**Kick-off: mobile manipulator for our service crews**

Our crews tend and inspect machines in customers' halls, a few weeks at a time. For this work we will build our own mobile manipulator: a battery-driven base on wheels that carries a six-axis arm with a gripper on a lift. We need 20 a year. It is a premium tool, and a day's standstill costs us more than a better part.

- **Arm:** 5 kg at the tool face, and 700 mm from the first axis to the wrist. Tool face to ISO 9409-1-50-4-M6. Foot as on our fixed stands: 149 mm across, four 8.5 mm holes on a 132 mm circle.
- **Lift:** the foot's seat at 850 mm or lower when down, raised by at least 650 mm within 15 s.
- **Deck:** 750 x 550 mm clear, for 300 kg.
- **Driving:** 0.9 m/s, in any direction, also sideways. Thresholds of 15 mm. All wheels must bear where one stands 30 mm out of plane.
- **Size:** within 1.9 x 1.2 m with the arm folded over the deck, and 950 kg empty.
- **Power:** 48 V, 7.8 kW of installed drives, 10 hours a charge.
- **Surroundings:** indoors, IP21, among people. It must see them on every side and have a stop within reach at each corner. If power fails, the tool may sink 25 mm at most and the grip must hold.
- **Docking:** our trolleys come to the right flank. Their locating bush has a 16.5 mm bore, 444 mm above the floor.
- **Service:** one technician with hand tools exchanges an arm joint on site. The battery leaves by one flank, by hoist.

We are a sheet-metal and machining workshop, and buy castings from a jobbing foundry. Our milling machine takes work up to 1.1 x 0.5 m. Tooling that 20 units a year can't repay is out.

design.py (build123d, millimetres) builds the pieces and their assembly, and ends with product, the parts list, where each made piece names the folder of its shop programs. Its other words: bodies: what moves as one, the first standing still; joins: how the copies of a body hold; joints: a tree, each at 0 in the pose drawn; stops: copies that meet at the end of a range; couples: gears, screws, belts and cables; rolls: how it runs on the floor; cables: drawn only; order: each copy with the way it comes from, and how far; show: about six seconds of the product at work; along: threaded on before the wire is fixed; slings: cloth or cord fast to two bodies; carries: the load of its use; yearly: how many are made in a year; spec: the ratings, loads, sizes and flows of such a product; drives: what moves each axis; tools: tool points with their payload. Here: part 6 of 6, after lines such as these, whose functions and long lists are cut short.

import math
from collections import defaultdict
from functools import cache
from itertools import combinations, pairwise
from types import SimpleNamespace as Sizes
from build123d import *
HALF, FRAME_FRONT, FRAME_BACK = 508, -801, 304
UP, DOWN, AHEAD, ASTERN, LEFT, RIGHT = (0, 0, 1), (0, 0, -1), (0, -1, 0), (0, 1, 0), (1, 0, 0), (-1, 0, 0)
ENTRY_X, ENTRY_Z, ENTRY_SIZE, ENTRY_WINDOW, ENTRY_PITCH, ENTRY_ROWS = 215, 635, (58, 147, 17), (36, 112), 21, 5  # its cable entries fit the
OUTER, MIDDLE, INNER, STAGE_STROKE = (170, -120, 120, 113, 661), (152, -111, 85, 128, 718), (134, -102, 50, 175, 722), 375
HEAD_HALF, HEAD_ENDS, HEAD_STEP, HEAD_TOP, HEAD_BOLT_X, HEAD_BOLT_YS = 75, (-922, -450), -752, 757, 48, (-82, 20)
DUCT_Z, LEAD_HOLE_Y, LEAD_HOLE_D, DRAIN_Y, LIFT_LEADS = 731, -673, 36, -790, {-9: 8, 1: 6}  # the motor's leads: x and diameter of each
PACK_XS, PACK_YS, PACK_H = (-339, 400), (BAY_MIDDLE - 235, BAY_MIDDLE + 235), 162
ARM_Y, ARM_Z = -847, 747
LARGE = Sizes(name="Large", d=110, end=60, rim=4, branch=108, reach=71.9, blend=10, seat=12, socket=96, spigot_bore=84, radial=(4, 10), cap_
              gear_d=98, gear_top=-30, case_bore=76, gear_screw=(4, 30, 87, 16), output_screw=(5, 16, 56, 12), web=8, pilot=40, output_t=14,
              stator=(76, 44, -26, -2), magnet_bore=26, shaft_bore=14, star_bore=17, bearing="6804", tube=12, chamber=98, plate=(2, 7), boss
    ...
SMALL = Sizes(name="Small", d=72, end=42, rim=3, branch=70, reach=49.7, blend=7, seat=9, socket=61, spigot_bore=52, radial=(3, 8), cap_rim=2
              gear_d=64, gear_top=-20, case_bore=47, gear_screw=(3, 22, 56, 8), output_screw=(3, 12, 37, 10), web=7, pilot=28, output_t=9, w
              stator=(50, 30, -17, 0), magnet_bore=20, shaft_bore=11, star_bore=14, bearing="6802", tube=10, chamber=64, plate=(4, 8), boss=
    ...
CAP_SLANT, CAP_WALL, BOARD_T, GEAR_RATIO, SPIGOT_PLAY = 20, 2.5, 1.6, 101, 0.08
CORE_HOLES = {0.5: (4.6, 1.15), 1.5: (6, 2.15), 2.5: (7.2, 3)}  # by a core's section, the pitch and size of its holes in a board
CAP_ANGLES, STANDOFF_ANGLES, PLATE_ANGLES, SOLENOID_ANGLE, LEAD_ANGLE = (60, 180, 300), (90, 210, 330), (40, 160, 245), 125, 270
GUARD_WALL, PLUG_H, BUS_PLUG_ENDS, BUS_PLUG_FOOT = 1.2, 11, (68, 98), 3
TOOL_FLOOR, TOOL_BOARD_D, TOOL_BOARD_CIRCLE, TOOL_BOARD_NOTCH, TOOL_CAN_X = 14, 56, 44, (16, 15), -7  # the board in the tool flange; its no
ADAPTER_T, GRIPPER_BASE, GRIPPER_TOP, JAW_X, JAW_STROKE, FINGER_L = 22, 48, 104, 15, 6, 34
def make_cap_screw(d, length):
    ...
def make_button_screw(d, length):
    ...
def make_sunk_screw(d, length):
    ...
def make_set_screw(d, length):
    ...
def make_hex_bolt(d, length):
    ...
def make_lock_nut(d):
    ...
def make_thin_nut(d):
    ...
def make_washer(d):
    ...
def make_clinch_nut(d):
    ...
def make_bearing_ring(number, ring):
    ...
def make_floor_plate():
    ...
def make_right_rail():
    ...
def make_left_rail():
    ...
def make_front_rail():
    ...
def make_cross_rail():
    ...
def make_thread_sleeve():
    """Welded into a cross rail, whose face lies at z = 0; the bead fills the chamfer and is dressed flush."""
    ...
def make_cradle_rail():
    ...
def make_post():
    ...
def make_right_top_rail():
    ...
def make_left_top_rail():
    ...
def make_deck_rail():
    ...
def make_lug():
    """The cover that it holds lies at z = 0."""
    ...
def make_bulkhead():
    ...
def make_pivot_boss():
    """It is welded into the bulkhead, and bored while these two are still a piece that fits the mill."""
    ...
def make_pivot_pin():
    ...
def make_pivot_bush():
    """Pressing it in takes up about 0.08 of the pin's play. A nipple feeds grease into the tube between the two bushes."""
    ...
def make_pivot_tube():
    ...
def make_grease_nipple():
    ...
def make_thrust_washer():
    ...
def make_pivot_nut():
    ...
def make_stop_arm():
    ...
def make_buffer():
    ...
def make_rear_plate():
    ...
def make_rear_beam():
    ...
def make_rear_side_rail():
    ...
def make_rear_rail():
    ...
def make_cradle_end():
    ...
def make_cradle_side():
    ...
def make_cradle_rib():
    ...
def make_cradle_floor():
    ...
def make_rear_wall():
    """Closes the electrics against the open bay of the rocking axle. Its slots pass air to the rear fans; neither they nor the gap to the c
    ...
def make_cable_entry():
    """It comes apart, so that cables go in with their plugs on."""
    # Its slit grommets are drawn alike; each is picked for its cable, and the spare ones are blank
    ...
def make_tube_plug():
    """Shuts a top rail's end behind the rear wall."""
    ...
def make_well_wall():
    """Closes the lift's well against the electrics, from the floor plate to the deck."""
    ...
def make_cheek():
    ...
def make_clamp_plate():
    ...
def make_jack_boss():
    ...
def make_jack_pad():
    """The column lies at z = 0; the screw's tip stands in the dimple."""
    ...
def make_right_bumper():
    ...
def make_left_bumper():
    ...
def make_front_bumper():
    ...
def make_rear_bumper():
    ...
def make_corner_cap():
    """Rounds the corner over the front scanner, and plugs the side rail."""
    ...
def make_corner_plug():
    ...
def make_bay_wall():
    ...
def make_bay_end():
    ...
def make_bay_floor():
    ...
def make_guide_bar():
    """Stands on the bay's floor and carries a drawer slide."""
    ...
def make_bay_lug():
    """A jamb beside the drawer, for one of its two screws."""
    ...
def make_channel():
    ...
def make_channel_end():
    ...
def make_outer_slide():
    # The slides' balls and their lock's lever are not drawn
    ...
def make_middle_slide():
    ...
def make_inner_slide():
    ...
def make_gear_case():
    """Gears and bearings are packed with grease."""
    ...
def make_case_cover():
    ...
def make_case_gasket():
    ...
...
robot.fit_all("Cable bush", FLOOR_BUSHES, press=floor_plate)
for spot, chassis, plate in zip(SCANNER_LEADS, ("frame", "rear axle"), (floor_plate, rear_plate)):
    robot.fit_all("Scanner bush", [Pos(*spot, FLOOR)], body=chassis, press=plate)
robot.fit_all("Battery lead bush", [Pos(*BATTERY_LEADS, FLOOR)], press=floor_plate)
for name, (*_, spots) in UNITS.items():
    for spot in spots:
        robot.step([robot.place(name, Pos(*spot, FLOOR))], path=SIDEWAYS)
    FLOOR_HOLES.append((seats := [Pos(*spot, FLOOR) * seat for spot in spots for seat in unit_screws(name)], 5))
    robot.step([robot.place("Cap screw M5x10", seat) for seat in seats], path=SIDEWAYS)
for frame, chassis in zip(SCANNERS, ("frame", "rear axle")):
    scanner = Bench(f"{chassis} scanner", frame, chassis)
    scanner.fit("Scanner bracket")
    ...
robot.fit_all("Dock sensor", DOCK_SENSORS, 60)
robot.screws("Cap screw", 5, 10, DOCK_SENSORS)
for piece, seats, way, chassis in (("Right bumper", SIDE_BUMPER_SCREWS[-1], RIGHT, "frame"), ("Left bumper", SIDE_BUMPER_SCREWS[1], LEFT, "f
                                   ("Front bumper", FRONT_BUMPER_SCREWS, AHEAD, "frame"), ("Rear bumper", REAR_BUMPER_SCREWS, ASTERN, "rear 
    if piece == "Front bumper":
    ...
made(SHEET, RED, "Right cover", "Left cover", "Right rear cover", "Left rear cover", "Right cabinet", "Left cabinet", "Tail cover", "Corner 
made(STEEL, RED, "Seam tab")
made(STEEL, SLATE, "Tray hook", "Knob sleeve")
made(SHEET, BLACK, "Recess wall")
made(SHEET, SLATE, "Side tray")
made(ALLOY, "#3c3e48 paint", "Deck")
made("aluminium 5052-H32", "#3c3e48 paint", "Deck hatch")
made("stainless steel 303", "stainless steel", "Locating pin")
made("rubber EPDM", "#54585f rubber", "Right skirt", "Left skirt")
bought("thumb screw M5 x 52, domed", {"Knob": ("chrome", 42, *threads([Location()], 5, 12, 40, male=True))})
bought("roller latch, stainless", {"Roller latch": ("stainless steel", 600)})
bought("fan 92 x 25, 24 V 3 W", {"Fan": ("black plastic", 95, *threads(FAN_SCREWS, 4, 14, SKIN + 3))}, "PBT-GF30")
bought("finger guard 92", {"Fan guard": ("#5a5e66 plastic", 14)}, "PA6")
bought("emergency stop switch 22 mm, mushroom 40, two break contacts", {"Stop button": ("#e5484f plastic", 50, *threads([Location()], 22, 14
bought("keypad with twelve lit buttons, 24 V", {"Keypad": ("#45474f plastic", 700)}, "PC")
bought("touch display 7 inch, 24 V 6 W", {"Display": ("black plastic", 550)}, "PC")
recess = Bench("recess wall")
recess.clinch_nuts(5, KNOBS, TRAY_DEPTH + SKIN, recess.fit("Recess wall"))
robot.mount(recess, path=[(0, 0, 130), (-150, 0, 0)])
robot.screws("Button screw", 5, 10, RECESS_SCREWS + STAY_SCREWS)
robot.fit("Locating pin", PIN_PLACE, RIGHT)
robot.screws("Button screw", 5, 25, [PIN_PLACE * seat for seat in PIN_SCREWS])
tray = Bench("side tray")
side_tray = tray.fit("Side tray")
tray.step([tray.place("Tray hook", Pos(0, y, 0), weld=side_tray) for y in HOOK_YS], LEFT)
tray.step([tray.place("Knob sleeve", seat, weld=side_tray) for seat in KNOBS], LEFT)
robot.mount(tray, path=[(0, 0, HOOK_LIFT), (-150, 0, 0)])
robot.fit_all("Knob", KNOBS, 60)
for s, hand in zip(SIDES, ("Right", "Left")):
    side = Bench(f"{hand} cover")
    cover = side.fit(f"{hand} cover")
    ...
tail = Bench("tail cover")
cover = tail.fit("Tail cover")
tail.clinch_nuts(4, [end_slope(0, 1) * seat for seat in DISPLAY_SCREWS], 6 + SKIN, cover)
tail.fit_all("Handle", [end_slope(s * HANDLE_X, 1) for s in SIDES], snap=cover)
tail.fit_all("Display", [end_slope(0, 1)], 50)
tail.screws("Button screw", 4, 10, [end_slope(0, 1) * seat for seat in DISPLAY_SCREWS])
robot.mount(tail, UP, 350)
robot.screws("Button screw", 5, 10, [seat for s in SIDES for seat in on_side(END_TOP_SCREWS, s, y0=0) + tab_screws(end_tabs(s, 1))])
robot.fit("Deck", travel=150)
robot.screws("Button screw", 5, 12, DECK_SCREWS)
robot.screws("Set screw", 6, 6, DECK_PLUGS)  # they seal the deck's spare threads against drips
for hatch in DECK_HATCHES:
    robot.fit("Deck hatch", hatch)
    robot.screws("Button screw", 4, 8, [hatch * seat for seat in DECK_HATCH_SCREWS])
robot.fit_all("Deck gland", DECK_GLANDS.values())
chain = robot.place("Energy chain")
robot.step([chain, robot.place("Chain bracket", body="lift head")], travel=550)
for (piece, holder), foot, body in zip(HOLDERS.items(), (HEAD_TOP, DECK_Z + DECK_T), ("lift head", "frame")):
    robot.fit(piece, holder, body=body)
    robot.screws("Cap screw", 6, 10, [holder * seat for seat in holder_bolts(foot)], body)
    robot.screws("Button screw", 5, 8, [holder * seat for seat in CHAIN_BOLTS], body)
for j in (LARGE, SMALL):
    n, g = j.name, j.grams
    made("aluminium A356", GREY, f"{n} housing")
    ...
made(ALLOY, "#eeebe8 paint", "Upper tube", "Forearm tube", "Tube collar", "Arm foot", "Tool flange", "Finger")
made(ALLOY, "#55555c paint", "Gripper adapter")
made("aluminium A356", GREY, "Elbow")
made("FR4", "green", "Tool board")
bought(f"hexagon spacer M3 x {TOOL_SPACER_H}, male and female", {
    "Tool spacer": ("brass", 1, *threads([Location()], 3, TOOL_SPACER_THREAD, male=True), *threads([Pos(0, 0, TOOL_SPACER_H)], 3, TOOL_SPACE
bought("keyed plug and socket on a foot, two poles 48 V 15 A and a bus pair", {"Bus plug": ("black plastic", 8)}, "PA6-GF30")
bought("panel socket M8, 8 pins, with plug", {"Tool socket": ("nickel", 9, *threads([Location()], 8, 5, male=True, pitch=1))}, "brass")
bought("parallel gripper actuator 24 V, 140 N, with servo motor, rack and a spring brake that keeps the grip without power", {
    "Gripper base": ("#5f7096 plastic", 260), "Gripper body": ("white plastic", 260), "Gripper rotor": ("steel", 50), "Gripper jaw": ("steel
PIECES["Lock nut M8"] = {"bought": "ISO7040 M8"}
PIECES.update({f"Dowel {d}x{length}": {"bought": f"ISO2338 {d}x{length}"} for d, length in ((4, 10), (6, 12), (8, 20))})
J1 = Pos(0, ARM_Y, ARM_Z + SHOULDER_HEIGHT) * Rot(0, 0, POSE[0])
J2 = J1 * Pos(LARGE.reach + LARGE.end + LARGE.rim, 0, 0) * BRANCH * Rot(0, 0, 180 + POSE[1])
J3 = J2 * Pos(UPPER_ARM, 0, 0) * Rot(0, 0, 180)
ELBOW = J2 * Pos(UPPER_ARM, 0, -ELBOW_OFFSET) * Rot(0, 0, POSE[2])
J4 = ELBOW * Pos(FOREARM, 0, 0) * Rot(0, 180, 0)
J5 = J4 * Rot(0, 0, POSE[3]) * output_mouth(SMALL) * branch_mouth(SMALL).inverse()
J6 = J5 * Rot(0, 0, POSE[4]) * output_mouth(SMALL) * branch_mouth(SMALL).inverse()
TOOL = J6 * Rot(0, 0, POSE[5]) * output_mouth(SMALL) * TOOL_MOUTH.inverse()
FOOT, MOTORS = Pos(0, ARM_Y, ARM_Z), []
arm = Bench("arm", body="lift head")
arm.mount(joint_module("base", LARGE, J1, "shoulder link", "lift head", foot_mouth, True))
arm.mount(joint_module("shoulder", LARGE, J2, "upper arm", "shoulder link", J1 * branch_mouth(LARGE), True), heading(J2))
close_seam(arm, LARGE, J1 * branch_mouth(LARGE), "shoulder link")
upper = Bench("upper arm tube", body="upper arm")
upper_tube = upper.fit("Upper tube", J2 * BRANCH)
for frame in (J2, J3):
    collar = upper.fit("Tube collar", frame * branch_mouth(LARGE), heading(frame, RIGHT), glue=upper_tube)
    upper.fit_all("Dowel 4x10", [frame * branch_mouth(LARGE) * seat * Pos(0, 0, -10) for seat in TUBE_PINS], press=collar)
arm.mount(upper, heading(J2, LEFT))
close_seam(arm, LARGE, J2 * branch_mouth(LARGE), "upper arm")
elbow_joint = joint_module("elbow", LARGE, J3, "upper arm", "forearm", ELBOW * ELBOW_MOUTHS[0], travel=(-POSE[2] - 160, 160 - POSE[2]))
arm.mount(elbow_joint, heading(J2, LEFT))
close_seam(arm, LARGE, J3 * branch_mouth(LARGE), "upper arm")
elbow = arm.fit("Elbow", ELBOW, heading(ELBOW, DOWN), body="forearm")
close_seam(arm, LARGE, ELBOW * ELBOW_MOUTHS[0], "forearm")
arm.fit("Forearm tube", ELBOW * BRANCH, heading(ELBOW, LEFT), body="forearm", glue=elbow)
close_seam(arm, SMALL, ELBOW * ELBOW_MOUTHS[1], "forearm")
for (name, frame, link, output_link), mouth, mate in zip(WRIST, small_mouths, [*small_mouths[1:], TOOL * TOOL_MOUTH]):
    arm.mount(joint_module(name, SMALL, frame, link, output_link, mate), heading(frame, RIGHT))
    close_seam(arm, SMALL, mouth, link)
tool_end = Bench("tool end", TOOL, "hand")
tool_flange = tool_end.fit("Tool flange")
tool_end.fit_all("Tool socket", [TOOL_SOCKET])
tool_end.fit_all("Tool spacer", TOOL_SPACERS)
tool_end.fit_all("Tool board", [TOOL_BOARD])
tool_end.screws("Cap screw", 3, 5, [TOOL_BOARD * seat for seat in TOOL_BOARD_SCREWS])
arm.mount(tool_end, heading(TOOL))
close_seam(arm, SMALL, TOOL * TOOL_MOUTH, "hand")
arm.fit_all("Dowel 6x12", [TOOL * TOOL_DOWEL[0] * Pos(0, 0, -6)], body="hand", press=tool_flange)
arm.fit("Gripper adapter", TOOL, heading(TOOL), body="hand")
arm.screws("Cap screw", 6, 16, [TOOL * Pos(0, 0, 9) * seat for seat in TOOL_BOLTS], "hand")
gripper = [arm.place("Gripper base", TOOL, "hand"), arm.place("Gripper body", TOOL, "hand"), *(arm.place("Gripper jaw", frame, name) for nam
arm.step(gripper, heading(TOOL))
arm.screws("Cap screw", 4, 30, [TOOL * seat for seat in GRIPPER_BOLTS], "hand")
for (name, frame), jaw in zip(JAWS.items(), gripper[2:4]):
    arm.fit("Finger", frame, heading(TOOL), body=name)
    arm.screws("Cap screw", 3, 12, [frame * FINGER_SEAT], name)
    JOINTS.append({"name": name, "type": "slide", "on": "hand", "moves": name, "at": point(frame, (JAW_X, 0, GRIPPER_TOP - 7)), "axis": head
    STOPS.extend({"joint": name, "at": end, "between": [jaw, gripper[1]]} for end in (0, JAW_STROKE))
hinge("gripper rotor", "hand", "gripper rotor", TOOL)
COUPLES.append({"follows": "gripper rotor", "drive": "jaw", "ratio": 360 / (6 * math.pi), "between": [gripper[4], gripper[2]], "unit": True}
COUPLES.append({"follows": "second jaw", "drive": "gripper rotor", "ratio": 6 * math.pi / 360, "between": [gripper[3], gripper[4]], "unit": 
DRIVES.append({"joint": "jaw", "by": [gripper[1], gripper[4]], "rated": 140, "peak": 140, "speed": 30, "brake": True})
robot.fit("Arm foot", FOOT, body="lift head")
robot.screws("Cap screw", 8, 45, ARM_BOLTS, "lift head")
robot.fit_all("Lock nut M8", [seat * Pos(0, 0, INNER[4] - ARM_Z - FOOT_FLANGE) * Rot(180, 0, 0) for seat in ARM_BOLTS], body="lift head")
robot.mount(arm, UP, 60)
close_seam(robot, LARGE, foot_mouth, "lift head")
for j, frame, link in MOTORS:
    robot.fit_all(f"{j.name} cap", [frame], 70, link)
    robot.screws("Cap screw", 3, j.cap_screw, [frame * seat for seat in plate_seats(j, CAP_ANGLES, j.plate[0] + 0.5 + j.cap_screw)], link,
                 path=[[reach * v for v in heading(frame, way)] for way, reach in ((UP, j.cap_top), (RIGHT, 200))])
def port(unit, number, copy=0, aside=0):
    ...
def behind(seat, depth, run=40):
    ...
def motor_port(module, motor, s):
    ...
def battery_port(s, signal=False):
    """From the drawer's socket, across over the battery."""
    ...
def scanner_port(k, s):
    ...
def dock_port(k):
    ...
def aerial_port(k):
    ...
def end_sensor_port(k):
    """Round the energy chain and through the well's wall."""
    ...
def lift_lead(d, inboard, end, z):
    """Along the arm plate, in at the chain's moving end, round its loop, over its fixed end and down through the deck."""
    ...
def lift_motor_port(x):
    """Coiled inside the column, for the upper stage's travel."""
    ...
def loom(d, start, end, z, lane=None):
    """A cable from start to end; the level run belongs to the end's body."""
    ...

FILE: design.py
def rear_loom(d, start, end, entry, aft=(), ahead=()):
    """From the rear axle's bay through a grommet (side, outer column, row from the top) of a cable entry; aft and ahead are corners on the way."""
    s, outer, row = entry
    x, z = s * (ENTRY_X + (outer - 0.5) * ENTRY_PITCH), ENTRY_Z + ((ENTRY_ROWS - 1) / 2 - row) * ENTRY_PITCH
    rise = [(*start[-1][:2], max(z, start[-1][2] + 3.5 * d))] * (start[0] == "rear axle")
    cable(d, *start, *rise, "frame", *((*p, z) for p in (*aft, (x, FRAME_BACK + 70), (x, FRAME_BACK - 45), *ahead, end[1][:2])), end[1])


# Rails: 48 V 200 A from the battery through the drawer's socket, the main fuse and two contactors in series to the busbar block, whose fuses feed the power stages of four wheel drives
#   (2 x 80 A peak each), the lift drive (30 A peak) and the arm controller (20 A); the minus lead goes straight to the block, and the key switch opens the battery's own contactor.
#   24 V 20 A from the converter, which is fed ahead of the contactors by the main fuse's 15 A tap and returns to the block's minus bar. It feeds the logic of all five drives
#   and of the arm controller too, so that encoders and computers live through a stop.
# Charging: 40 A by 2 x 6 mm2 from the socket to the battery's input, fused at 50 A. The socket's pilot contact reaches the safety controller by the drawer's signal pins,
#   and holds the drives off while a charger is plugged in; the management system reports to the computer by the same pins.
# Traction motors (25 A, 63 A peak) and steering motors (11 A, 26 A peak), each with brake: one wheel drive each pair, a power and an encoder cable each motor.
# Lift motor (8 A, 22 A peak, with brake): lift drive, a power and an encoder cable through the energy chain.
# Arm: controller (600 W), through the energy chain to the arm plug; 48 V and CAN then go from board to board as loose PTFE cores, which twist freely in the wire tubes:
#   2 x 2.5 mm2 to the elbow, 2 x 1.5 mm2 beyond it. Each board drives its motor (3 x 1.5 mm2, at the wrists 3 x 0.5 mm2) and brake solenoid and reads both code rings.
#   A branch lead is soldered to its board on the bench. Its far end has two sleeved 2 mm single-pole plugs, 3.8 across, a pin for plus and a socket for minus so that they can't be swapped,
#   and a keyed CAN plug of 4 x 2.8. These pass the neighbour's wire tube one by one and go into the top of its board, as do the leads of the arm plug and the tool board.
#   The branch leads of shoulder and elbow meet in the bus plug. A joint so comes off by a cap, three plugs and a seam.
#   The tool board ends the bus with 120 ohms and makes 24 V 0.6 A for the tool socket: pins 1 and 2 analogue in, 3 and 4 digital in, 5 plus, 6 and 7 switched to minus, 8 minus.
#   The gripper's cable takes the supply, both outputs (open, close) and both digital inputs (jaw positions); without power its spring brake keeps the grip.
# Safety controller: four stop buttons, two scanners, two end sensors and the charge pilot in; both contactor coils, the arm's safety input and the drives' safe torque off out.
#   A stop first brakes all axes under power (category 1); a second later torque is taken off, the brakes close and the contactors open.
#   Past an end sensor the lift only creeps onto its stop. It sinks only while both scanners' protective fields are clear, which guards the gaps that close over the column.
#   Logic supply, safe torque off and CAN share the cable that runs from drive to drive.
# Computer: CAN through the safety controller, battery, keypad, display, docking sensors, and through the router the Ethernet of both scanners and the arm. Terminal block: six fans.
loom(14, battery_port(1), port("Main fuse", 2), 464)
loom(14, battery_port(-1), port("Busbar block", 7), 476, ("y", -110))
loom(14, port("Main fuse", 1), port("Contactor", 1), 488)
loom(14, port("Contactor", 2), port("Contactor", 2, 1), 488)
loom(14, port("Contactor", 1, 1), port("Busbar block", 6), 504, ("y", -80))
loom(12, port("Busbar block", 0), port("Wheel drive", 6, 0), 472, ("y", -280))
loom(12, port("Busbar block", 5), port("Wheel drive", 0, 1), 504)
loom(12, port("Busbar block", 3), port("Wheel drive", 6, 2), 472, ("y", 80))
loom(12, port("Busbar block", 4), port("Wheel drive", 0, 3), 472, ("y", 0))
loom(8, port("Busbar block", 1), port("Lift drive", 3), 468)
loom(8, port("Busbar block", 2), port("Arm controller", 3), 548, ("x", 30))
loom(6, port("Main fuse", 0), port("Converter", 4), 452, ("x", 107))
loom(4, port("Busbar block", 7, aside=-9.5), port("Converter", 4, aside=9.5), 472, ("x", 172))
loom(10, motor_port("front right", "traction", -1), port("Wheel drive", 0, 0), 688, ("x", -390))
loom(6, motor_port("front right", "traction", 1), port("Wheel drive", 1, 0), 676)
loom(8, motor_port("front right", "steering", -1), port("Wheel drive", 2, 0), 700, ("x", -380))
loom(6, motor_port("front right", "steering", 1), port("Wheel drive", 3, 0), 636)
loom(10, motor_port("front left", "traction", 1), port("Wheel drive", 6, 1), 688, ("x", 390))
loom(6, motor_port("front left", "traction", -1), port("Wheel drive", 5, 1), 676)
loom(8, motor_port("front left", "steering", 1), port("Wheel drive", 4, 1), 700, ("x", 370))
loom(6, motor_port("front left", "steering", -1), port("Wheel drive", 3, 1), 636)
for s, module, copy in ((-1, "rear right", 2), (1, "rear left", 3)):
    for k, (d, motor, plug) in enumerate(((10, "traction", -s), (6, "traction", s), (8, "steering", s), (6, "steering", -s))):
        rear_loom(d, motor_port(module, motor, plug), port("Wheel drive", 3 + s * (3 - k), copy), (s, 1 - k % 2, k // 2))
lift_lead(10, ("lift head", point(ARM_PLUG, (0, 18, 8)), (4, -712, DUCT_Z + 8), (14, -660, HEAD_TOP + 6)), port("Arm controller", 2), 660)
for k, (x, d) in enumerate(LIFT_LEADS.items()):
    lift_lead(d, lift_motor_port(x), port("Lift drive", k), 580 + 30 * k)
loom(8, port("Safety controller", 10), port("Wheel drive", 5, 2), 500)
loom(8, port("Wheel drive", 4, 2), port("Wheel drive", 2, 3), 462, ("y", 240))
loom(8, port("Wheel drive", 1, 3), port("Wheel drive", 2, 1), 462, ("y", 0))
loom(8, port("Wheel drive", 1, 1), port("Wheel drive", 4, 0), 462, ("y", -262))
loom(8, port("Wheel drive", 5, 0), port("Lift drive", 2), 462, ("y", -150))
loom(6, port("Converter", 5), port("Arm controller", 4), 560)
loom(6, battery_port(-1, True), port("Safety controller", 14), 568)
loom(6, battery_port(1, True), port("Computer", 7), 528)
loom(8, port("Converter", 0), port("Safety controller", 9), 500)
loom(6, port("Converter", 1), port("Computer", 1), 488, ("y", 30))
loom(5, port("Converter", 2), port("Router", 1), 448, ("y", 210))
loom(5, port("Converter", 3), port("Terminal block", 3), 680)
loom(6, port("Computer", 0), port("Safety controller", 4), 496, ("x", 66))
loom(6, port("Computer", 6), port("Router", 0), 472)
loom(6, port("Arm controller", 1), port("Router", 6), 544, ("y", 42))
loom(6, port("Arm controller", 0), port("Safety controller", 0), 544, ("x", -220.0))
loom(4, port("Contactor", 0), port("Safety controller", 3), 516, ("y", 20))
loom(4, port("Contactor", 0, 1), port("Safety controller", 8), 500)
loom(6, scanner_port(0, -1), port("Safety controller", 5), 534, ("x", -200))
rear_loom(6, scanner_port(1, -1), port("Safety controller", 13), (1, 0, 3), [(375, 590), (370, 450)])
loom(6, scanner_port(0, 1), port("Router", 5), 572, ("x", -190))
rear_loom(6, scanner_port(1, 1), port("Router", 2), (1, 1, 3), [(465, 600), (440, 430)], [(294, 222), (294, 60)])
loom(5, behind(stop_seat(-1, -1), 34), port("Safety controller", 6), 524, ("x", -200))
loom(5, behind(stop_seat(1, -1), 34), port("Safety controller", 7), 524, ("y", 140))
rear_loom(5, behind(stop_seat(-1, 1), 34), port("Safety controller", 11), (-1, 1, 2), [(-398, 470)], [(-190, 222)])
rear_loom(5, behind(stop_seat(1, 1), 34), port("Safety controller", 12), (-1, 0, 2), [(398, 480), (-150, 480)], [(-100, 235)])
loom(4, end_sensor_port(0), port("Safety controller", 1), 560)
loom(4, end_sensor_port(1), port("Safety controller", 2), 580)
loom(6, behind(KEYPAD_PLACE, 30), port("Computer", 5), 484, ("y", -100))
rear_loom(6, behind(end_slope(0, 1), 24), port("Computer", 4), (-1, 0, 3), [(0, 600), (-60, 450)], [(-160, 215), (-160, 100)])
loom(3, dock_port(0), port("Computer", 2), 556, ("x", -210))
loom(3, dock_port(1), port("Computer", 3), 464, ("x", 130))
loom(3, aerial_port(0), port("Router", 3), 440, ("y", -190))
loom(3, aerial_port(1), port("Router", 4), 440, ("y", 80))
loom(3, behind(fan_seats(-1, -1)[0], 27, 15), port("Terminal block", 0), 480, ("x", -400))
loom(3, behind(fan_seats(-1, -1)[1], 27, 30), port("Terminal block", 1), 504, ("x", -390))
loom(3, behind(fan_seats(1, -1)[0], 27, 15), port("Terminal block", 2), 516, ("x", 428))
loom(3, behind(fan_seats(1, -1)[1], 27, 30), port("Terminal block", 5), 448, ("y", 170))
rear_loom(3, behind(fan_seats(-1, 1)[0], 27, 15), port("Terminal block", 6), (1, 0, 4), [(-420, 450), (150, 450)], [(235, 215)])
rear_loom(3, behind(fan_seats(1, 1)[0], 27, 15), port("Terminal block", 4), (1, 1, 4), [(400, 660), (400, 420)], [(338, 225)])
for name, seat in zip(FITTINGS, DRAWER_FITTINGS):
    cable(13 if name == "Charge socket" else 6, "drawer", point(seat, (0, 0, -18)), (PACK_XS[1], *point(seat)[1:]))


def tube_lead(j, frame, link, core):
    """From the plugs on top of a drive board down through the hollow shaft. The cores -1, 0 and 1 lie side by side."""
    d, radius = j.lead[:2]
    plug = j.board[1] + BOARD_T + PLUG_H
    return [link, *(point(frame, (x, core * d, z)) for x, z in ((radius, plug), (radius, plug + 3.2 * d), (0, plug + 3.2 * d)))]


def branch_lead(j, frame, link, core):
    """From under a drive board out through the branch."""
    d, _, x, reach = j.lead
    return [link, *(point(frame, (u, core * d, z)) for u, z in ((x, j.board[1]), (x, reach - x), (reach, 0)))]


def tool_lead(core):
    """From the tool board's middle up to the last wire tube."""
    pad = (0 if core else TOOL_CAN_X, core * TOOL_SUPPLY_PITCH / 2)
    return ["hand", *(point(TOOL * TOOL_BOARD, (*pad, BOARD_T + z)) for z in (0, 3)), point(TOOL * TOOL_MOUTH, (0, core * SMALL.lead[0], -4))]


def bus(j, start, end, *between, finish="black rubber"):
    cable(j.lead[0], *start, *between, end[0], *end[:0:-1], finish=finish)


for core, finish in zip((-1, 0, 1), ("red plastic", "grey plastic", "black plastic")):  # plus, the CAN pair, minus
    aside = core * LARGE.lead[0]
    bus(LARGE, ["lift head", point(ARM_PLUG, (aside, -18, 8)), (aside, ARM_Y, DUCT_Z + 8)], tube_lead(LARGE, J1, "shoulder link", core), finish=finish)
    bus(LARGE, branch_lead(LARGE, J1, "shoulder link", core), tube_lead(LARGE, J2, "upper arm", core), finish=finish)
    slack = [point(J2 * Rot(60 * k, 0, 0), (160 + 15 * k, 24 + aside, 0)) for k in range(7)]  # one loose turn, so that the plug comes out of the tube
    cable(LARGE.lead[0], *branch_lead(LARGE, J2, "upper arm", core), point(J2, (100, aside, 0)), *slack, *(point(J3, (BUS_PLUG_ENDS[1] + x, -aside, 0)) for x in (20, 0)), finish=finish)
    cable(LARGE.lead[0], *branch_lead(LARGE, J3, "upper arm", -core), point(J3, (BUS_PLUG_ENDS[0], -aside, 0)), finish=finish)
    bus(SMALL, tube_lead(LARGE, J3, "upper arm", core), branch_lead(SMALL, J4, "forearm", core), "forearm", point(ELBOW, (0, aside, 25)), point(ELBOW, (25, aside, 0)), finish=finish)
    bus(SMALL, tube_lead(SMALL, J4, "forearm", core), branch_lead(SMALL, J5, "wrist 1 link", core), finish=finish)
    bus(SMALL, tube_lead(SMALL, J5, "wrist 1 link", core), branch_lead(SMALL, J6, "wrist 2 link", core), finish=finish)
    bus(SMALL, tube_lead(SMALL, J6, "wrist 2 link", core), tool_lead(core), finish=finish)
cable(3, "hand", point(TOOL * TOOL_SOCKET, (0, 0, -5)), point(TOOL * TOOL_SOCKET, (0, 0, -8)), *(point(TOOL * TOOL_BOARD, (0, TOOL_BOARD_NOTCH[1] + y, BOARD_T + 2)) for y in (2, -1)))
for j, frame, link in MOTORS:
    for k in (-1, 0, 1):
        d, (knee, top), pitch = j.motor_core, guard_heights(j), CORE_HOLES[j.cores[1]][0]
        x, y = j.stator[0] / 2 - 2 + d * (0.3 if k else -0.6), 0.52 * d * k
        way = ((x, y, j.stator[3]), (x, y, j.plate[1] + 0.5), (j.guard_r, 0.7 * pitch * k, knee), (j.guard_r, pitch * k, top), (j.guard_r, pitch * k, j.board[1]))
        cable(d, link, *(point(frame * Rot(0, 0, LEAD_ANGLE), p) for p in way), finish="red plastic")
    cable(1.5, link, *(point(frame * Rot(0, 0, SOLENOID_ANGLE), p) for p in ((j.solenoid[1] + j.solenoid[0] / 2 - 1.5, 0, j.star[1] - 2.5), (j.brake_pad, 0, j.board[1]))))
WRIST_LOOP = ((90, 47, -19), (90, 62, -19), (70, 62, -42), (35, 42, -28), (0, 42, -25), (-40, 44, -23), (-80, 64, -16), (-90, 66, 10), (-90, 52, 30), (-90, 35, 30))
cable(4, "hand", *(point(TOOL * Rot(0, 0, angle), (radius, 0, z)) for angle, radius, z in WRIST_LOOP))


if __name__ == "__main__":
    assembly = Compound(children=[
        *copies("Floor plate", make_floor_plate()),  # Floor plate
        *copies("Right rail", make_right_rail()),  # Right rail
        *copies("Left rail", make_left_rail()),  # Left rail
        *copies("Front rail", make_front_rail()),  # Front rail
        *copies("Cross rail", make_cross_rail()),  # Cross rail
        *copies("Thread sleeve", make_thread_sleeve()),  # Thread sleeve
        *copies("Cradle floor", make_cradle_floor()),  # Cradle floor
        *copies("Cradle side", make_cradle_side()),  # Cradle side
        *copies("Cradle end", make_cradle_end()),  # Cradle end
        *copies("Cradle rail", make_cradle_rail()),  # Cradle rail
        *copies("Cradle rib", make_cradle_rib()),  # Cradle rib
        *copies("Bulkhead", make_bulkhead()),  # Bulkhead
        *copies("Pivot boss", make_pivot_boss()),  # Pivot boss
        *copies("Stop arm", make_stop_arm()),  # Stop arm
        *copies("Cheek", make_cheek()),  # Cheek
        *copies("Clamp plate", make_clamp_plate()),  # Clamp plate
        *copies("Jack boss", make_jack_boss()),  # Jack boss
        *copies("Lug", make_lug()),  # Lug
        *copies("Well wall", make_well_wall()),  # Well wall
        *copies("Rear wall", make_rear_wall()),  # Rear wall
        *copies("Cable entry", make_cable_entry()),  # Cable entry
        *copies("Tube plug", make_tube_plug()),  # Tube plug
        *copies("Pin plate", make_pin_plate()),  # Pin plate
        *copies("Post", make_post()),  # Post
        *copies("Right top rail", make_right_top_rail()),  # Right top rail
        *copies("Left top rail", make_left_top_rail()),  # Left top rail
        *copies("Deck rail", make_deck_rail()),  # Deck rail
        *copies("Wall stay", make_wall_stay()),  # Wall stay
        *copies("Cable bush", make_cable_bush()),  # Cable bush
        *copies("Pivot pin", make_pivot_pin()),  # Pivot pin
        *copies("Buffer", make_buffer()),  # Buffer
        *copies("Pivot tube", make_pivot_tube()),  # Pivot tube
        *copies("Rear beam", make_rear_beam()),  # Rear beam
        *copies("Rear side rail", make_rear_side_rail()),  # Rear side rail
        *copies("Rear rail", make_rear_rail()),  # Rear rail
        *copies("Rear plate", make_rear_plate()),  # Rear plate
        *copies("Pivot bush", make_pivot_bush()),  # Pivot bush
        *copies("Grease nipple", make_grease_nipple()),  # Grease nipple
        *copies("Thrust washer", make_thrust_washer()),  # Thrust washer
        *copies("Pivot nut", make_pivot_nut()),  # Pivot nut
        *copies("Gear case", make_gear_case()),  # Gear case
        *copies("Axle cone", make_axle_cone()),  # Axle cone
        *copies("Axle cup", make_axle_cup()),  # Axle cup
        *copies("Axle spacer", make_axle_spacer()),  # Axle spacer
        *copies("Shaft seal", make_shaft_seal()),  # Shaft seal
        *copies("Axle", make_axle()),  # Axle
        *copies("Crown shim", make_crown_shim()),  # Crown shim
        *copies("Crown wheel", make_crown_wheel()),  # Crown wheel
        *copies("Axle key", make_axle_key()),  # Axle key
        *copies("Axle washer", make_axle_washer()),  # Axle washer
        *copies("Cap screw M12x30", make_cap_screw(12, 30)),  # Cap screw M12x30
        *copies("Bevel pinion", make_bevel_pinion()),  # Bevel pinion
        *copies("Pinion shim", make_pinion_shim()),  # Pinion shim
        *copies("Shaft cone", make_shaft_cone()),  # Shaft cone
        *copies("Shaft cup", make_shaft_cup()),  # Shaft cup
        *copies("Bearing spacer", make_bearing_spacer()),  # Bearing spacer
        *copies("Spur key", make_spur_key()),  # Spur key
        *copies("Keeper ring", make_keeper_ring()),  # Keeper ring
        *copies("Sunk screw M4x12", make_sunk_screw(4, 12)),  # Sunk screw M4x12
        *copies("Spur wheel", make_spur_wheel()),  # Spur wheel
        *copies("Shaft washer", make_shaft_washer()),  # Shaft washer
        *copies("Cap screw M6x16", make_cap_screw(6, 16)),  # Cap screw M6x16
        *copies("Case gasket", make_case_gasket()),  # Case gasket
        *copies("Case cover", make_case_cover()),  # Case cover
        *copies("Slewing outer ring", make_slewing_outer_ring()),  # Slewing outer ring
        *copies("Slewing inner ring", make_slewing_inner_ring()),  # Slewing inner ring
        *copies("Cap screw M8x35", make_cap_screw(8, 35)),  # Cap screw M8x35
        *copies("Wheel rim", make_wheel_rim()),  # Wheel rim
        *copies("Tyre", make_tyre()),  # Tyre
        *copies("Hex bolt M10x16", make_hex_bolt(10, 16)),  # Hex bolt M10x16
        *copies("Module plate", make_module_plate()),  # Module plate
        *copies("Cap screw M8x40", make_cap_screw(8, 40)),  # Cap screw M8x40
        *copies("Traction motor", make_traction_motor()),  # Traction motor
        *copies("Traction rotor", make_traction_rotor()),  # Traction rotor
        *copies("Motor pinion", make_motor_pinion()),  # Motor pinion
        *copies("Set screw M5x5", make_set_screw(5, 5)),  # Set screw M5x5
        *copies("Cap screw M8x25", make_cap_screw(8, 25)),  # Cap screw M8x25
        *copies("Steering motor", make_steering_motor()),  # Steering motor
        *copies("Steering output", make_steering_output()),  # Steering output
        *copies("Steering pinion", make_steering_pinion()),  # Steering pinion
        *copies("Cap screw M6x25", make_cap_screw(6, 25)),  # Cap screw M6x25
        *copies("Pinion guard", make_pinion_guard()),  # Pinion guard
        *copies("Cap screw M5x12", make_cap_screw(5, 12)),  # Cap screw M5x12
        *copies("Cap screw M10x25", make_cap_screw(10, 25)),  # Cap screw M10x25
        *copies("Drive plate", make_drive_plate()),  # Drive plate
        *copies("Lift motor", make_lift_motor()),  # Lift motor
        *copies("Lift rotor", make_lift_rotor()),  # Lift rotor
        *copies("Motor pulley", make_motor_pulley()),  # Motor pulley
        *copies("Set screw M4x5", make_set_screw(4, 5)),  # Set screw M4x5
        *copies("Cap screw M5x22", make_cap_screw(5, 22)),  # Cap screw M5x22
        *copies("Bearing 6201 inner", make_bearing_ring("6201", "inner")),  # Bearing 6201 inner
        *copies("Bearing 6201 outer", make_bearing_ring("6201", "outer")),  # Bearing 6201 outer
        *copies("Bearing 6005 inner", make_bearing_ring("6005", "inner")),  # Bearing 6005 inner
        *copies("Bearing 6005 outer", make_bearing_ring("6005", "outer")),  # Bearing 6005 outer
        *copies("Button screw M5x8", make_button_screw(5, 8)),  # Button screw M5x8
        *copies("Turning screw", make_turning_screw()),  # Turning screw
        *copies("Flange nut", make_flange_nut()),  # Flange nut
        *copies("Nut plate", make_nut_plate()),  # Nut plate
        *copies("Shoulder screw", make_shoulder_screw()),  # Shoulder screw
        *copies("Nut keeper", make_nut_keeper()),  # Nut keeper
        *copies("Screw keeper", make_screw_keeper()),  # Screw keeper
        *copies("Bearing nut", make_bearing_nut()),  # Bearing nut
        *copies("Standing screw", make_standing_screw()),  # Standing screw

        *copies("Turning nut", make_turning_nut()),  # Turning nut
        *copies("Stop washer", make_stop_washer()),  # Stop washer
        *copies("Screw pulley", make_screw_pulley()),  # Screw pulley
        *copies("Set screw M4x10", make_set_screw(4, 10)),  # Set screw M4x10
        *copies("Belt", make_belt()),  # Belt
        *copies("Nut pulley", make_nut_pulley()),  # Nut pulley
        *copies("Inner back", make_inner_back()),  # Inner back
        *copies("Guide rail", make_guide_rail()),  # Guide rail
        *copies("Cap screw M4x20", make_cap_screw(4, 20)),  # Cap screw M4x20
        *copies("Guide carriage", make_guide_carriage()),  # Guide carriage
        *copies("Head plate", make_head_plate()),  # Head plate
        *copies("Inner profile", make_inner_profile()),  # Inner profile
        *copies("Inner side", make_inner_side()),  # Inner side
        *copies("Sunk screw M5x12", make_sunk_screw(5, 12)),  # Sunk screw M5x12
        *copies("Middle back", make_middle_back()),  # Middle back
        *copies("Cap screw M4x12", make_cap_screw(4, 12)),  # Cap screw M4x12
        *copies("Middle profile", make_middle_profile()),  # Middle profile
        *copies("Middle side", make_middle_side()),  # Middle side
        *copies("Wiper", make_wiper()),  # Wiper
        *copies("Sunk screw M4x8", make_sunk_screw(4, 8)),  # Sunk screw M4x8
        *copies("Foot plate", make_foot_plate()),  # Foot plate
        *copies("Outer back", make_outer_back()),  # Outer back
        *copies("Outer profile", make_outer_profile()),  # Outer profile
        *copies("Outer side", make_outer_side()),  # Outer side
        *copies("Hex bolt M8x25", make_hex_bolt(8, 25)),  # Hex bolt M8x25
        *copies("Screw foot", make_screw_foot()),  # Screw foot
        *copies("Thin nut M12", make_thin_nut(12)),  # Thin nut M12
        *copies("Washer M8", make_washer(8)),  # Washer M8
        *copies("Port plug", make_port_plug()),  # Port plug
        *copies("Button screw M5x10", make_button_screw(5, 10)),  # Button screw M5x10
        *copies("Jack pad", make_jack_pad()),  # Jack pad
        *copies("Set screw M12x60", make_set_screw(12, 60)),  # Set screw M12x60
        *copies("Set screw M12x35", make_set_screw(12, 35)),  # Set screw M12x35
        *copies("End sensor", make_end_sensor()),  # End sensor
        *copies("Arm plate", make_arm_plate()),  # Arm plate
        *copies("Apron", make_apron()),  # Apron
        *copies("Cap screw M5x60", make_cap_screw(5, 60)),  # Cap screw M5x60
        *copies("Dowel 8x20", make_dowel(8, 20)),  # Dowel 8x20
        *copies("Arm plug", make_arm_plug()),  # Arm plug
        *copies("Cap screw M4x10", make_cap_screw(4, 10)),  # Cap screw M4x10
        *copies("Column gland", make_column_gland()),  # Column gland
        *copies("Button screw M6x10", make_button_screw(6, 10)),  # Button screw M6x10
        *copies("Cap screw M8x55", make_cap_screw(8, 55)),  # Cap screw M8x55
        *copies("Bay wall", make_bay_wall()),  # Bay wall
        *copies("Clinch nut M6", make_clinch_nut(6)),  # Clinch nut M6
        *copies("Bay end", make_bay_end()),  # Bay end
        *copies("Bay lug", make_bay_lug()),  # Bay lug
        *copies("Aerial", make_aerial()),  # Aerial
        *copies("Cap screw M8x16", make_cap_screw(8, 16)),  # Cap screw M8x16
        *copies("Bay floor", make_bay_floor()),  # Bay floor
        *copies("Channel", make_channel()),  # Channel
        *copies("Channel end", make_channel_end()),  # Channel end
        *copies("Guide bar", make_guide_bar()),  # Guide bar
        *copies("Battery socket", make_battery_socket()),  # Battery socket
        *copies("Outer slide", make_outer_slide()),  # Outer slide
        *copies("Middle slide", make_middle_slide()),  # Middle slide
        *copies("Inner slide", make_inner_slide()),  # Inner slide
        *copies("Button screw M6x12", make_button_screw(6, 12)),  # Button screw M6x12
        *copies("Drawer front", make_drawer_front()),  # Drawer front
        *copies("Drawer tray", make_drawer_tray()),  # Drawer tray
        *copies("Drawer handle", make_drawer_handle()),  # Drawer handle
        *copies("Button screw M4x8", make_button_screw(4, 8)),  # Button screw M4x8
        *copies("Key switch", make_key_switch()),  # Key switch
        *copies("Charge socket", make_charge_socket()),  # Charge socket
        *copies("Charge lamp", make_charge_lamp()),  # Charge lamp
        *copies("Panel nut", make_panel_nut()),  # Panel nut
        *copies("Button screw M6x8", make_button_screw(6, 8)),  # Button screw M6x8
        *copies("Battery", make_battery()),  # Battery
        *copies("Cap screw M6x14", make_cap_screw(6, 14)),  # Cap screw M6x14
        *copies("Cap screw M8x14", make_cap_screw(8, 14)),  # Cap screw M8x14
        *copies("Scanner bush", make_scanner_bush()),  # Scanner bush
        *copies("Battery lead bush", make_battery_lead_bush()),  # Battery lead bush
        *copies("Wheel drive", make_wheel_drive()),  # Wheel drive
        *copies("Cap screw M5x10", make_cap_screw(5, 10)),  # Cap screw M5x10
        *copies("Lift drive", make_lift_drive()),  # Lift drive
        *copies("Busbar block", make_busbar_block()),  # Busbar block
        *copies("Arm controller", make_arm_controller()),  # Arm controller
        *copies("Computer", make_computer()),  # Computer
        *copies("Router", make_router()),  # Router
        *copies("Safety controller", make_safety_controller()),  # Safety controller
        *copies("Converter", make_converter()),  # Converter
        *copies("Terminal block", make_terminal_block()),  # Terminal block
        *copies("Main fuse", make_main_fuse()),  # Main fuse
        *copies("Contactor", make_contactor()),  # Contactor
        *copies("Scanner bracket", make_scanner_bracket()),  # Scanner bracket
        *copies("Scanner body", make_scanner_body()),  # Scanner body
        *copies("Scanner plug", make_scanner_plug()),  # Scanner plug
        *copies("Scanner hood", make_scanner_hood()),  # Scanner hood
        *copies("Button screw M5x12", make_button_screw(5, 12)),  # Button screw M5x12
        *copies("Dock sensor", make_dock_sensor()),  # Dock sensor
        *copies("Right bumper", make_right_bumper()),  # Right bumper
        *copies("Left bumper", make_left_bumper()),  # Left bumper
        *copies("Corner cap", make_corner_cap()),  # Corner cap
        *copies("Corner plug", make_corner_plug()),  # Corner plug
        *copies("Front bumper", make_front_bumper()),  # Front bumper
        *copies("Rear bumper", make_rear_bumper()),  # Rear bumper
        *copies("Recess wall", make_recess_wall()),  # Recess wall
        *copies("Clinch nut M5", make_clinch_nut(5)),  # Clinch nut M5
        *copies("Locating pin", make_locating_pin()),  # Locating pin
        *copies("Button screw M5x25", make_button_screw(5, 25)),  # Button screw M5x25
        *copies("Side tray", make_side_tray()),  # Side tray
        *copies("Tray hook", make_tray_hook()),  # Tray hook
        *copies("Knob sleeve", make_knob_sleeve()),  # Knob sleeve
        *copies("Knob", make_knob()),  # Knob
        *copies("Right cover", make_right_cover()),  # Right cover
        *copies("Seam tab", make_seam_tab()),  # Seam tab
        *copies("Latch box", make_latch_box()),  # Latch box
        *copies("Latch hood", make_latch_hood()),  # Latch hood
        *copies("Roller latch", make_roller_latch()),  # Roller latch
        *copies("Fan", make_fan()),  # Fan
        *copies("Fan guard", make_fan_guard()),  # Fan guard
        *copies("Button screw M4x16", make_button_screw(4, 16)),  # Button screw M4x16
        *copies("Stop button", make_stop_button()),  # Stop button
        *copies("Handle", make_handle()),  # Handle
        *copies("Right rear cover", make_right_rear_cover()),  # Right rear cover
        *copies("Corner shelf", make_corner_shelf()),  # Corner shelf
        *copies("Right skirt", make_right_skirt()),  # Right skirt
        *copies("Skirt strip", make_skirt_strip()),  # Skirt strip
        *copies("Right cabinet", make_right_cabinet()),  # Right cabinet
        *copies("Clinch nut M4", make_clinch_nut(4)),  # Clinch nut M4
        *copies("Cabinet lid", make_cabinet_lid()),  # Cabinet lid
        *copies("Left cover", make_left_cover()),  # Left cover
        *copies("Keypad", make_keypad()),  # Keypad
        *copies("Button screw M4x10", make_button_screw(4, 10)),  # Button screw M4x10
        *copies("Left rear cover", make_left_rear_cover()),  # Left rear cover
        *copies("Left skirt", make_left_skirt()),  # Left skirt
        *copies("Left cabinet", make_left_cabinet()),  # Left cabinet
        *copies("Tail cover", make_tail_cover()),  # Tail cover
        *copies("Display", make_display()),  # Display
        *copies("Deck", make_deck()),  # Deck
        *copies("Set screw M6x6", make_set_screw(6, 6)),  # Set screw M6x6
        *copies("Deck hatch", make_deck_hatch()),  # Deck hatch
        *copies("Deck gland", make_deck_gland()),  # Deck gland
        *copies("Energy chain", make_energy_chain()),  # Energy chain
        *copies("Chain bracket", make_chain_bracket()),  # Chain bracket
        *copies("Chain holder", make_chain_holder()),  # Chain holder
        *copies("Cap screw M6x10", make_cap_screw(6, 10)),  # Cap screw M6x10
        *copies("Black chain holder", make_black_chain_holder()),  # Black chain holder
        *copies("Large housing", make_large_housing()),  # Large housing
        *copies("Large stator", make_large_stator()),  # Large stator
        *copies("Large rotor shaft", make_large_rotor_shaft()),  # Large rotor shaft
        *copies("Large magnet ring", make_large_magnet_ring()),  # Large magnet ring
        *copies("Bearing 6804 inner", make_bearing_ring("6804", "inner")),  # Bearing 6804 inner
        *copies("Bearing 6804 outer", make_bearing_ring("6804", "outer")),  # Bearing 6804 outer
        *copies("Large bearing spring", make_large_bearing_spring()),  # Large bearing spring
        *copies("Large bearing plate", make_large_bearing_plate()),  # Large bearing plate
        *copies("Large solenoid", make_large_solenoid()),  # Large solenoid
        *copies("Large lead guard", make_large_lead_guard()),  # Large lead guard
        *copies("Large clutch hub", make_large_clutch_hub()),  # Large clutch hub
        *copies("Large friction washer", make_large_friction_washer()),  # Large friction washer
        *copies("Large star wheel", make_large_star_wheel()),  # Large star wheel
        *copies("Large clutch spring", make_large_clutch_spring()),  # Large clutch spring
        *copies("Large clutch clip", make_large_clutch_clip()),  # Large clutch clip
        *copies("Large motor code ring", make_large_motor_code_ring()),  # Large motor code ring
        *copies("Cap screw M3x10", make_cap_screw(3, 10)),  # Cap screw M3x10
        *copies("Large wave generator", make_large_wave_generator()),  # Large wave generator
        *copies("Large gear case", make_large_gear_case()),  # Large gear case
        *copies("Large gear output", make_large_gear_output()),  # Large gear output
        *copies("Cap screw M4x30", make_cap_screw(4, 30)),  # Cap screw M4x30
        *copies("Large output flange", make_large_output_flange()),  # Large output flange
        *copies("Large wire tube", make_large_wire_tube()),  # Large wire tube
        *copies("Large seal ring", make_large_seal_ring()),  # Large seal ring
        *copies("Cap screw M5x16", make_cap_screw(5, 16)),  # Cap screw M5x16
        *copies("Bearing 6701 inner", make_bearing_ring("6701", "inner")),  # Bearing 6701 inner
        *copies("Bearing 6701 outer", make_bearing_ring("6701", "outer")),  # Bearing 6701 outer
        *copies("Large standoff", make_large_standoff()),  # Large standoff
        *copies("Large drive board", make_large_drive_board()),  # Large drive board
        *copies("Cap screw M3x6", make_cap_screw(3, 6)),  # Cap screw M3x6
        *copies("Large output code ring", make_large_output_code_ring()),  # Large output code ring
        *copies("Set screw M3x4", make_set_screw(3, 4)),  # Set screw M3x4
        *copies("Large cap", make_large_cap()),  # Large cap
        *copies("Cap screw M3x50", make_cap_screw(3, 50)),  # Cap screw M3x50
        *copies("Sunk screw M4x10", make_sunk_screw(4, 10)),  # Sunk screw M4x10
        *copies("Large cover band", make_large_cover_band()),  # Large cover band
        *copies("Upper tube", make_upper_tube()),  # Upper tube
        *copies("Bus plug", make_bus_plug()),  # Bus plug
        *copies("Tube collar", make_tube_collar()),  # Tube collar
        *copies("Dowel 4x10", make_dowel(4, 10)),  # Dowel 4x10
        *copies("Elbow", make_elbow()),  # Elbow
        *copies("Forearm tube", make_forearm_tube()),  # Forearm tube
        *copies("Sunk screw M3x8", make_sunk_screw(3, 8)),  # Sunk screw M3x8
        *copies("Small cover band", make_small_cover_band()),  # Small cover band
        *copies("Small housing", make_small_housing()),  # Small housing
        *copies("Small stator", make_small_stator()),  # Small stator
        *copies("Small rotor shaft", make_small_rotor_shaft()),  # Small rotor shaft
        *copies("Small magnet ring", make_small_magnet_ring()),  # Small magnet ring
        *copies("Bearing 6802 inner", make_bearing_ring("6802", "inner")),  # Bearing 6802 inner
        *copies("Bearing 6802 outer", make_bearing_ring("6802", "outer")),  # Bearing 6802 outer
        *copies("Small bearing spring", make_small_bearing_spring()),  # Small bearing spring
        *copies("Small bearing plate", make_small_bearing_plate()),  # Small bearing plate
        *copies("Small solenoid", make_small_solenoid()),  # Small solenoid
        *copies("Small lead guard", make_small_lead_guard()),  # Small lead guard
        *copies("Small clutch hub", make_small_clutch_hub()),  # Small clutch hub
        *copies("Small friction washer", make_small_friction_washer()),  # Small friction washer
        *copies("Small star wheel", make_small_star_wheel()),  # Small star wheel
        *copies("Small clutch spring", make_small_clutch_spring()),  # Small clutch spring
        *copies("Small clutch clip", make_small_clutch_clip()),  # Small clutch clip
        *copies("Small motor code ring", make_small_motor_code_ring()),  # Small motor code ring
        *copies("Small wave generator", make_small_wave_generator()),  # Small wave generator
        *copies("Small gear case", make_small_gear_case()),  # Small gear case
        *copies("Small gear output", make_small_gear_output()),  # Small gear output
        *copies("Cap screw M3x22", make_cap_screw(3, 22)),  # Cap screw M3x22
        *copies("Small output flange", make_small_output_flange()),  # Small output flange
        *copies("Small wire tube", make_small_wire_tube()),  # Small wire tube
        *copies("Small seal ring", make_small_seal_ring()),  # Small seal ring
        *copies("Cap screw M3x12", make_cap_screw(3, 12)),  # Cap screw M3x12
        *copies("Bearing 6700 inner", make_bearing_ring("6700", "inner")),  # Bearing 6700 inner
        *copies("Bearing 6700 outer", make_bearing_ring("6700", "outer")),  # Bearing 6700 outer
        *copies("Small standoff", make_small_standoff()),  # Small standoff
        *copies("Small drive board", make_small_drive_board()),  # Small drive board
        *copies("Small output code ring", make_small_output_code_ring()),  # Small output code ring
        *copies("Small cap", make_small_cap()),  # Small cap
        *copies("Cap screw M3x35", make_cap_screw(3, 35)),  # Cap screw M3x35
        *copies("Tool flange", make_tool_flange()),  # Tool flange
        *copies("Tool socket", make_tool_socket()),  # Tool socket
        *copies("Tool spacer", make_tool_spacer()),  # Tool spacer
        *copies("Tool board", make_tool_board()),  # Tool board
        *copies("Cap screw M3x5", make_cap_screw(3, 5)),  # Cap screw M3x5
        *copies("Dowel 6x12", make_dowel(6, 12)),  # Dowel 6x12
        *copies("Gripper adapter", make_gripper_adapter()),  # Gripper adapter
        *copies("Gripper base", make_gripper_base()),  # Gripper base
        *copies("Gripper body", make_gripper_body()),  # Gripper body
        *copies("Gripper jaw", make_gripper_jaw()),  # Gripper jaw
        *copies("Gripper rotor", make_gripper_rotor()),  # Gripper rotor
        *copies("Finger", make_finger()),  # Finger
        *copies("Arm foot", make_arm_foot()),  # Arm foot
        *copies("Cap screw M8x45", make_cap_screw(8, 45)),  # Cap screw M8x45
        *copies("Lock nut M8", make_lock_nut(8)),  # Lock nut M8
    ])

product = {
    "name": "Mobile manipulator with lift and six-axis arm",
    "yearly": 20,
    "pieces": PIECES,
    "bodies": BODIES,
    "joins": JOINS,
    "joints": JOINTS,
    "stops": STOPS,
    "couples": COUPLES,
    "slings": [[chain, "frame", "lift head"]],
    "drives": DRIVES,
    "tools": [{"on": "Tool flange-1", "at": point(TOOL), "payload_kg": 5}],
    "rolls": {"along": AHEAD, "wheels": TYRES},
    "cables": CABLES,
    "order": robot.steps,
    "carries": [{"on": ["Deck-1"], "newtons": 3000}],
    "spec": {"grams": 850000, "volts": 48, "watts": 7800, "ip": 21, "run_hours": 10, "mates": [["Tool flange-1", "PCD 50"], ["Arm foot-1", "PCD 132"]]},
    "show": [
        {"move": {"roll": 400}, "seconds": 1.2},
        {"move": {"lift": STAGE_STROKE - 15, **{f"{name} steering": 90 for name in MODULES}}, "seconds": 1.6},
        {"move": {"base": 50, "shoulder": 35, "elbow": -60, "wrist 1": 70, "wrist 2": -20, "wrist 3": 90}, "seconds": 1.4},
        {"move": {"jaw": JAW_STROKE}, "seconds": 0.4},
        {"move": {"base": 170, "shoulder": 20, "elbow": -30, "wrist 3": 0}, "seconds": 1.4},
        {"move": {"jaw": 0}, "seconds": 0.4},
        {"move": {"base": 0, "shoulder": 0, "elbow": 0, "wrist 1": 0, "wrist 2": 0, **{f"{name} steering": 0 for name in MODULES}}, "seconds": 1.2},
        {"move": {"lift": 0}, "seconds": 1},
    ],
}
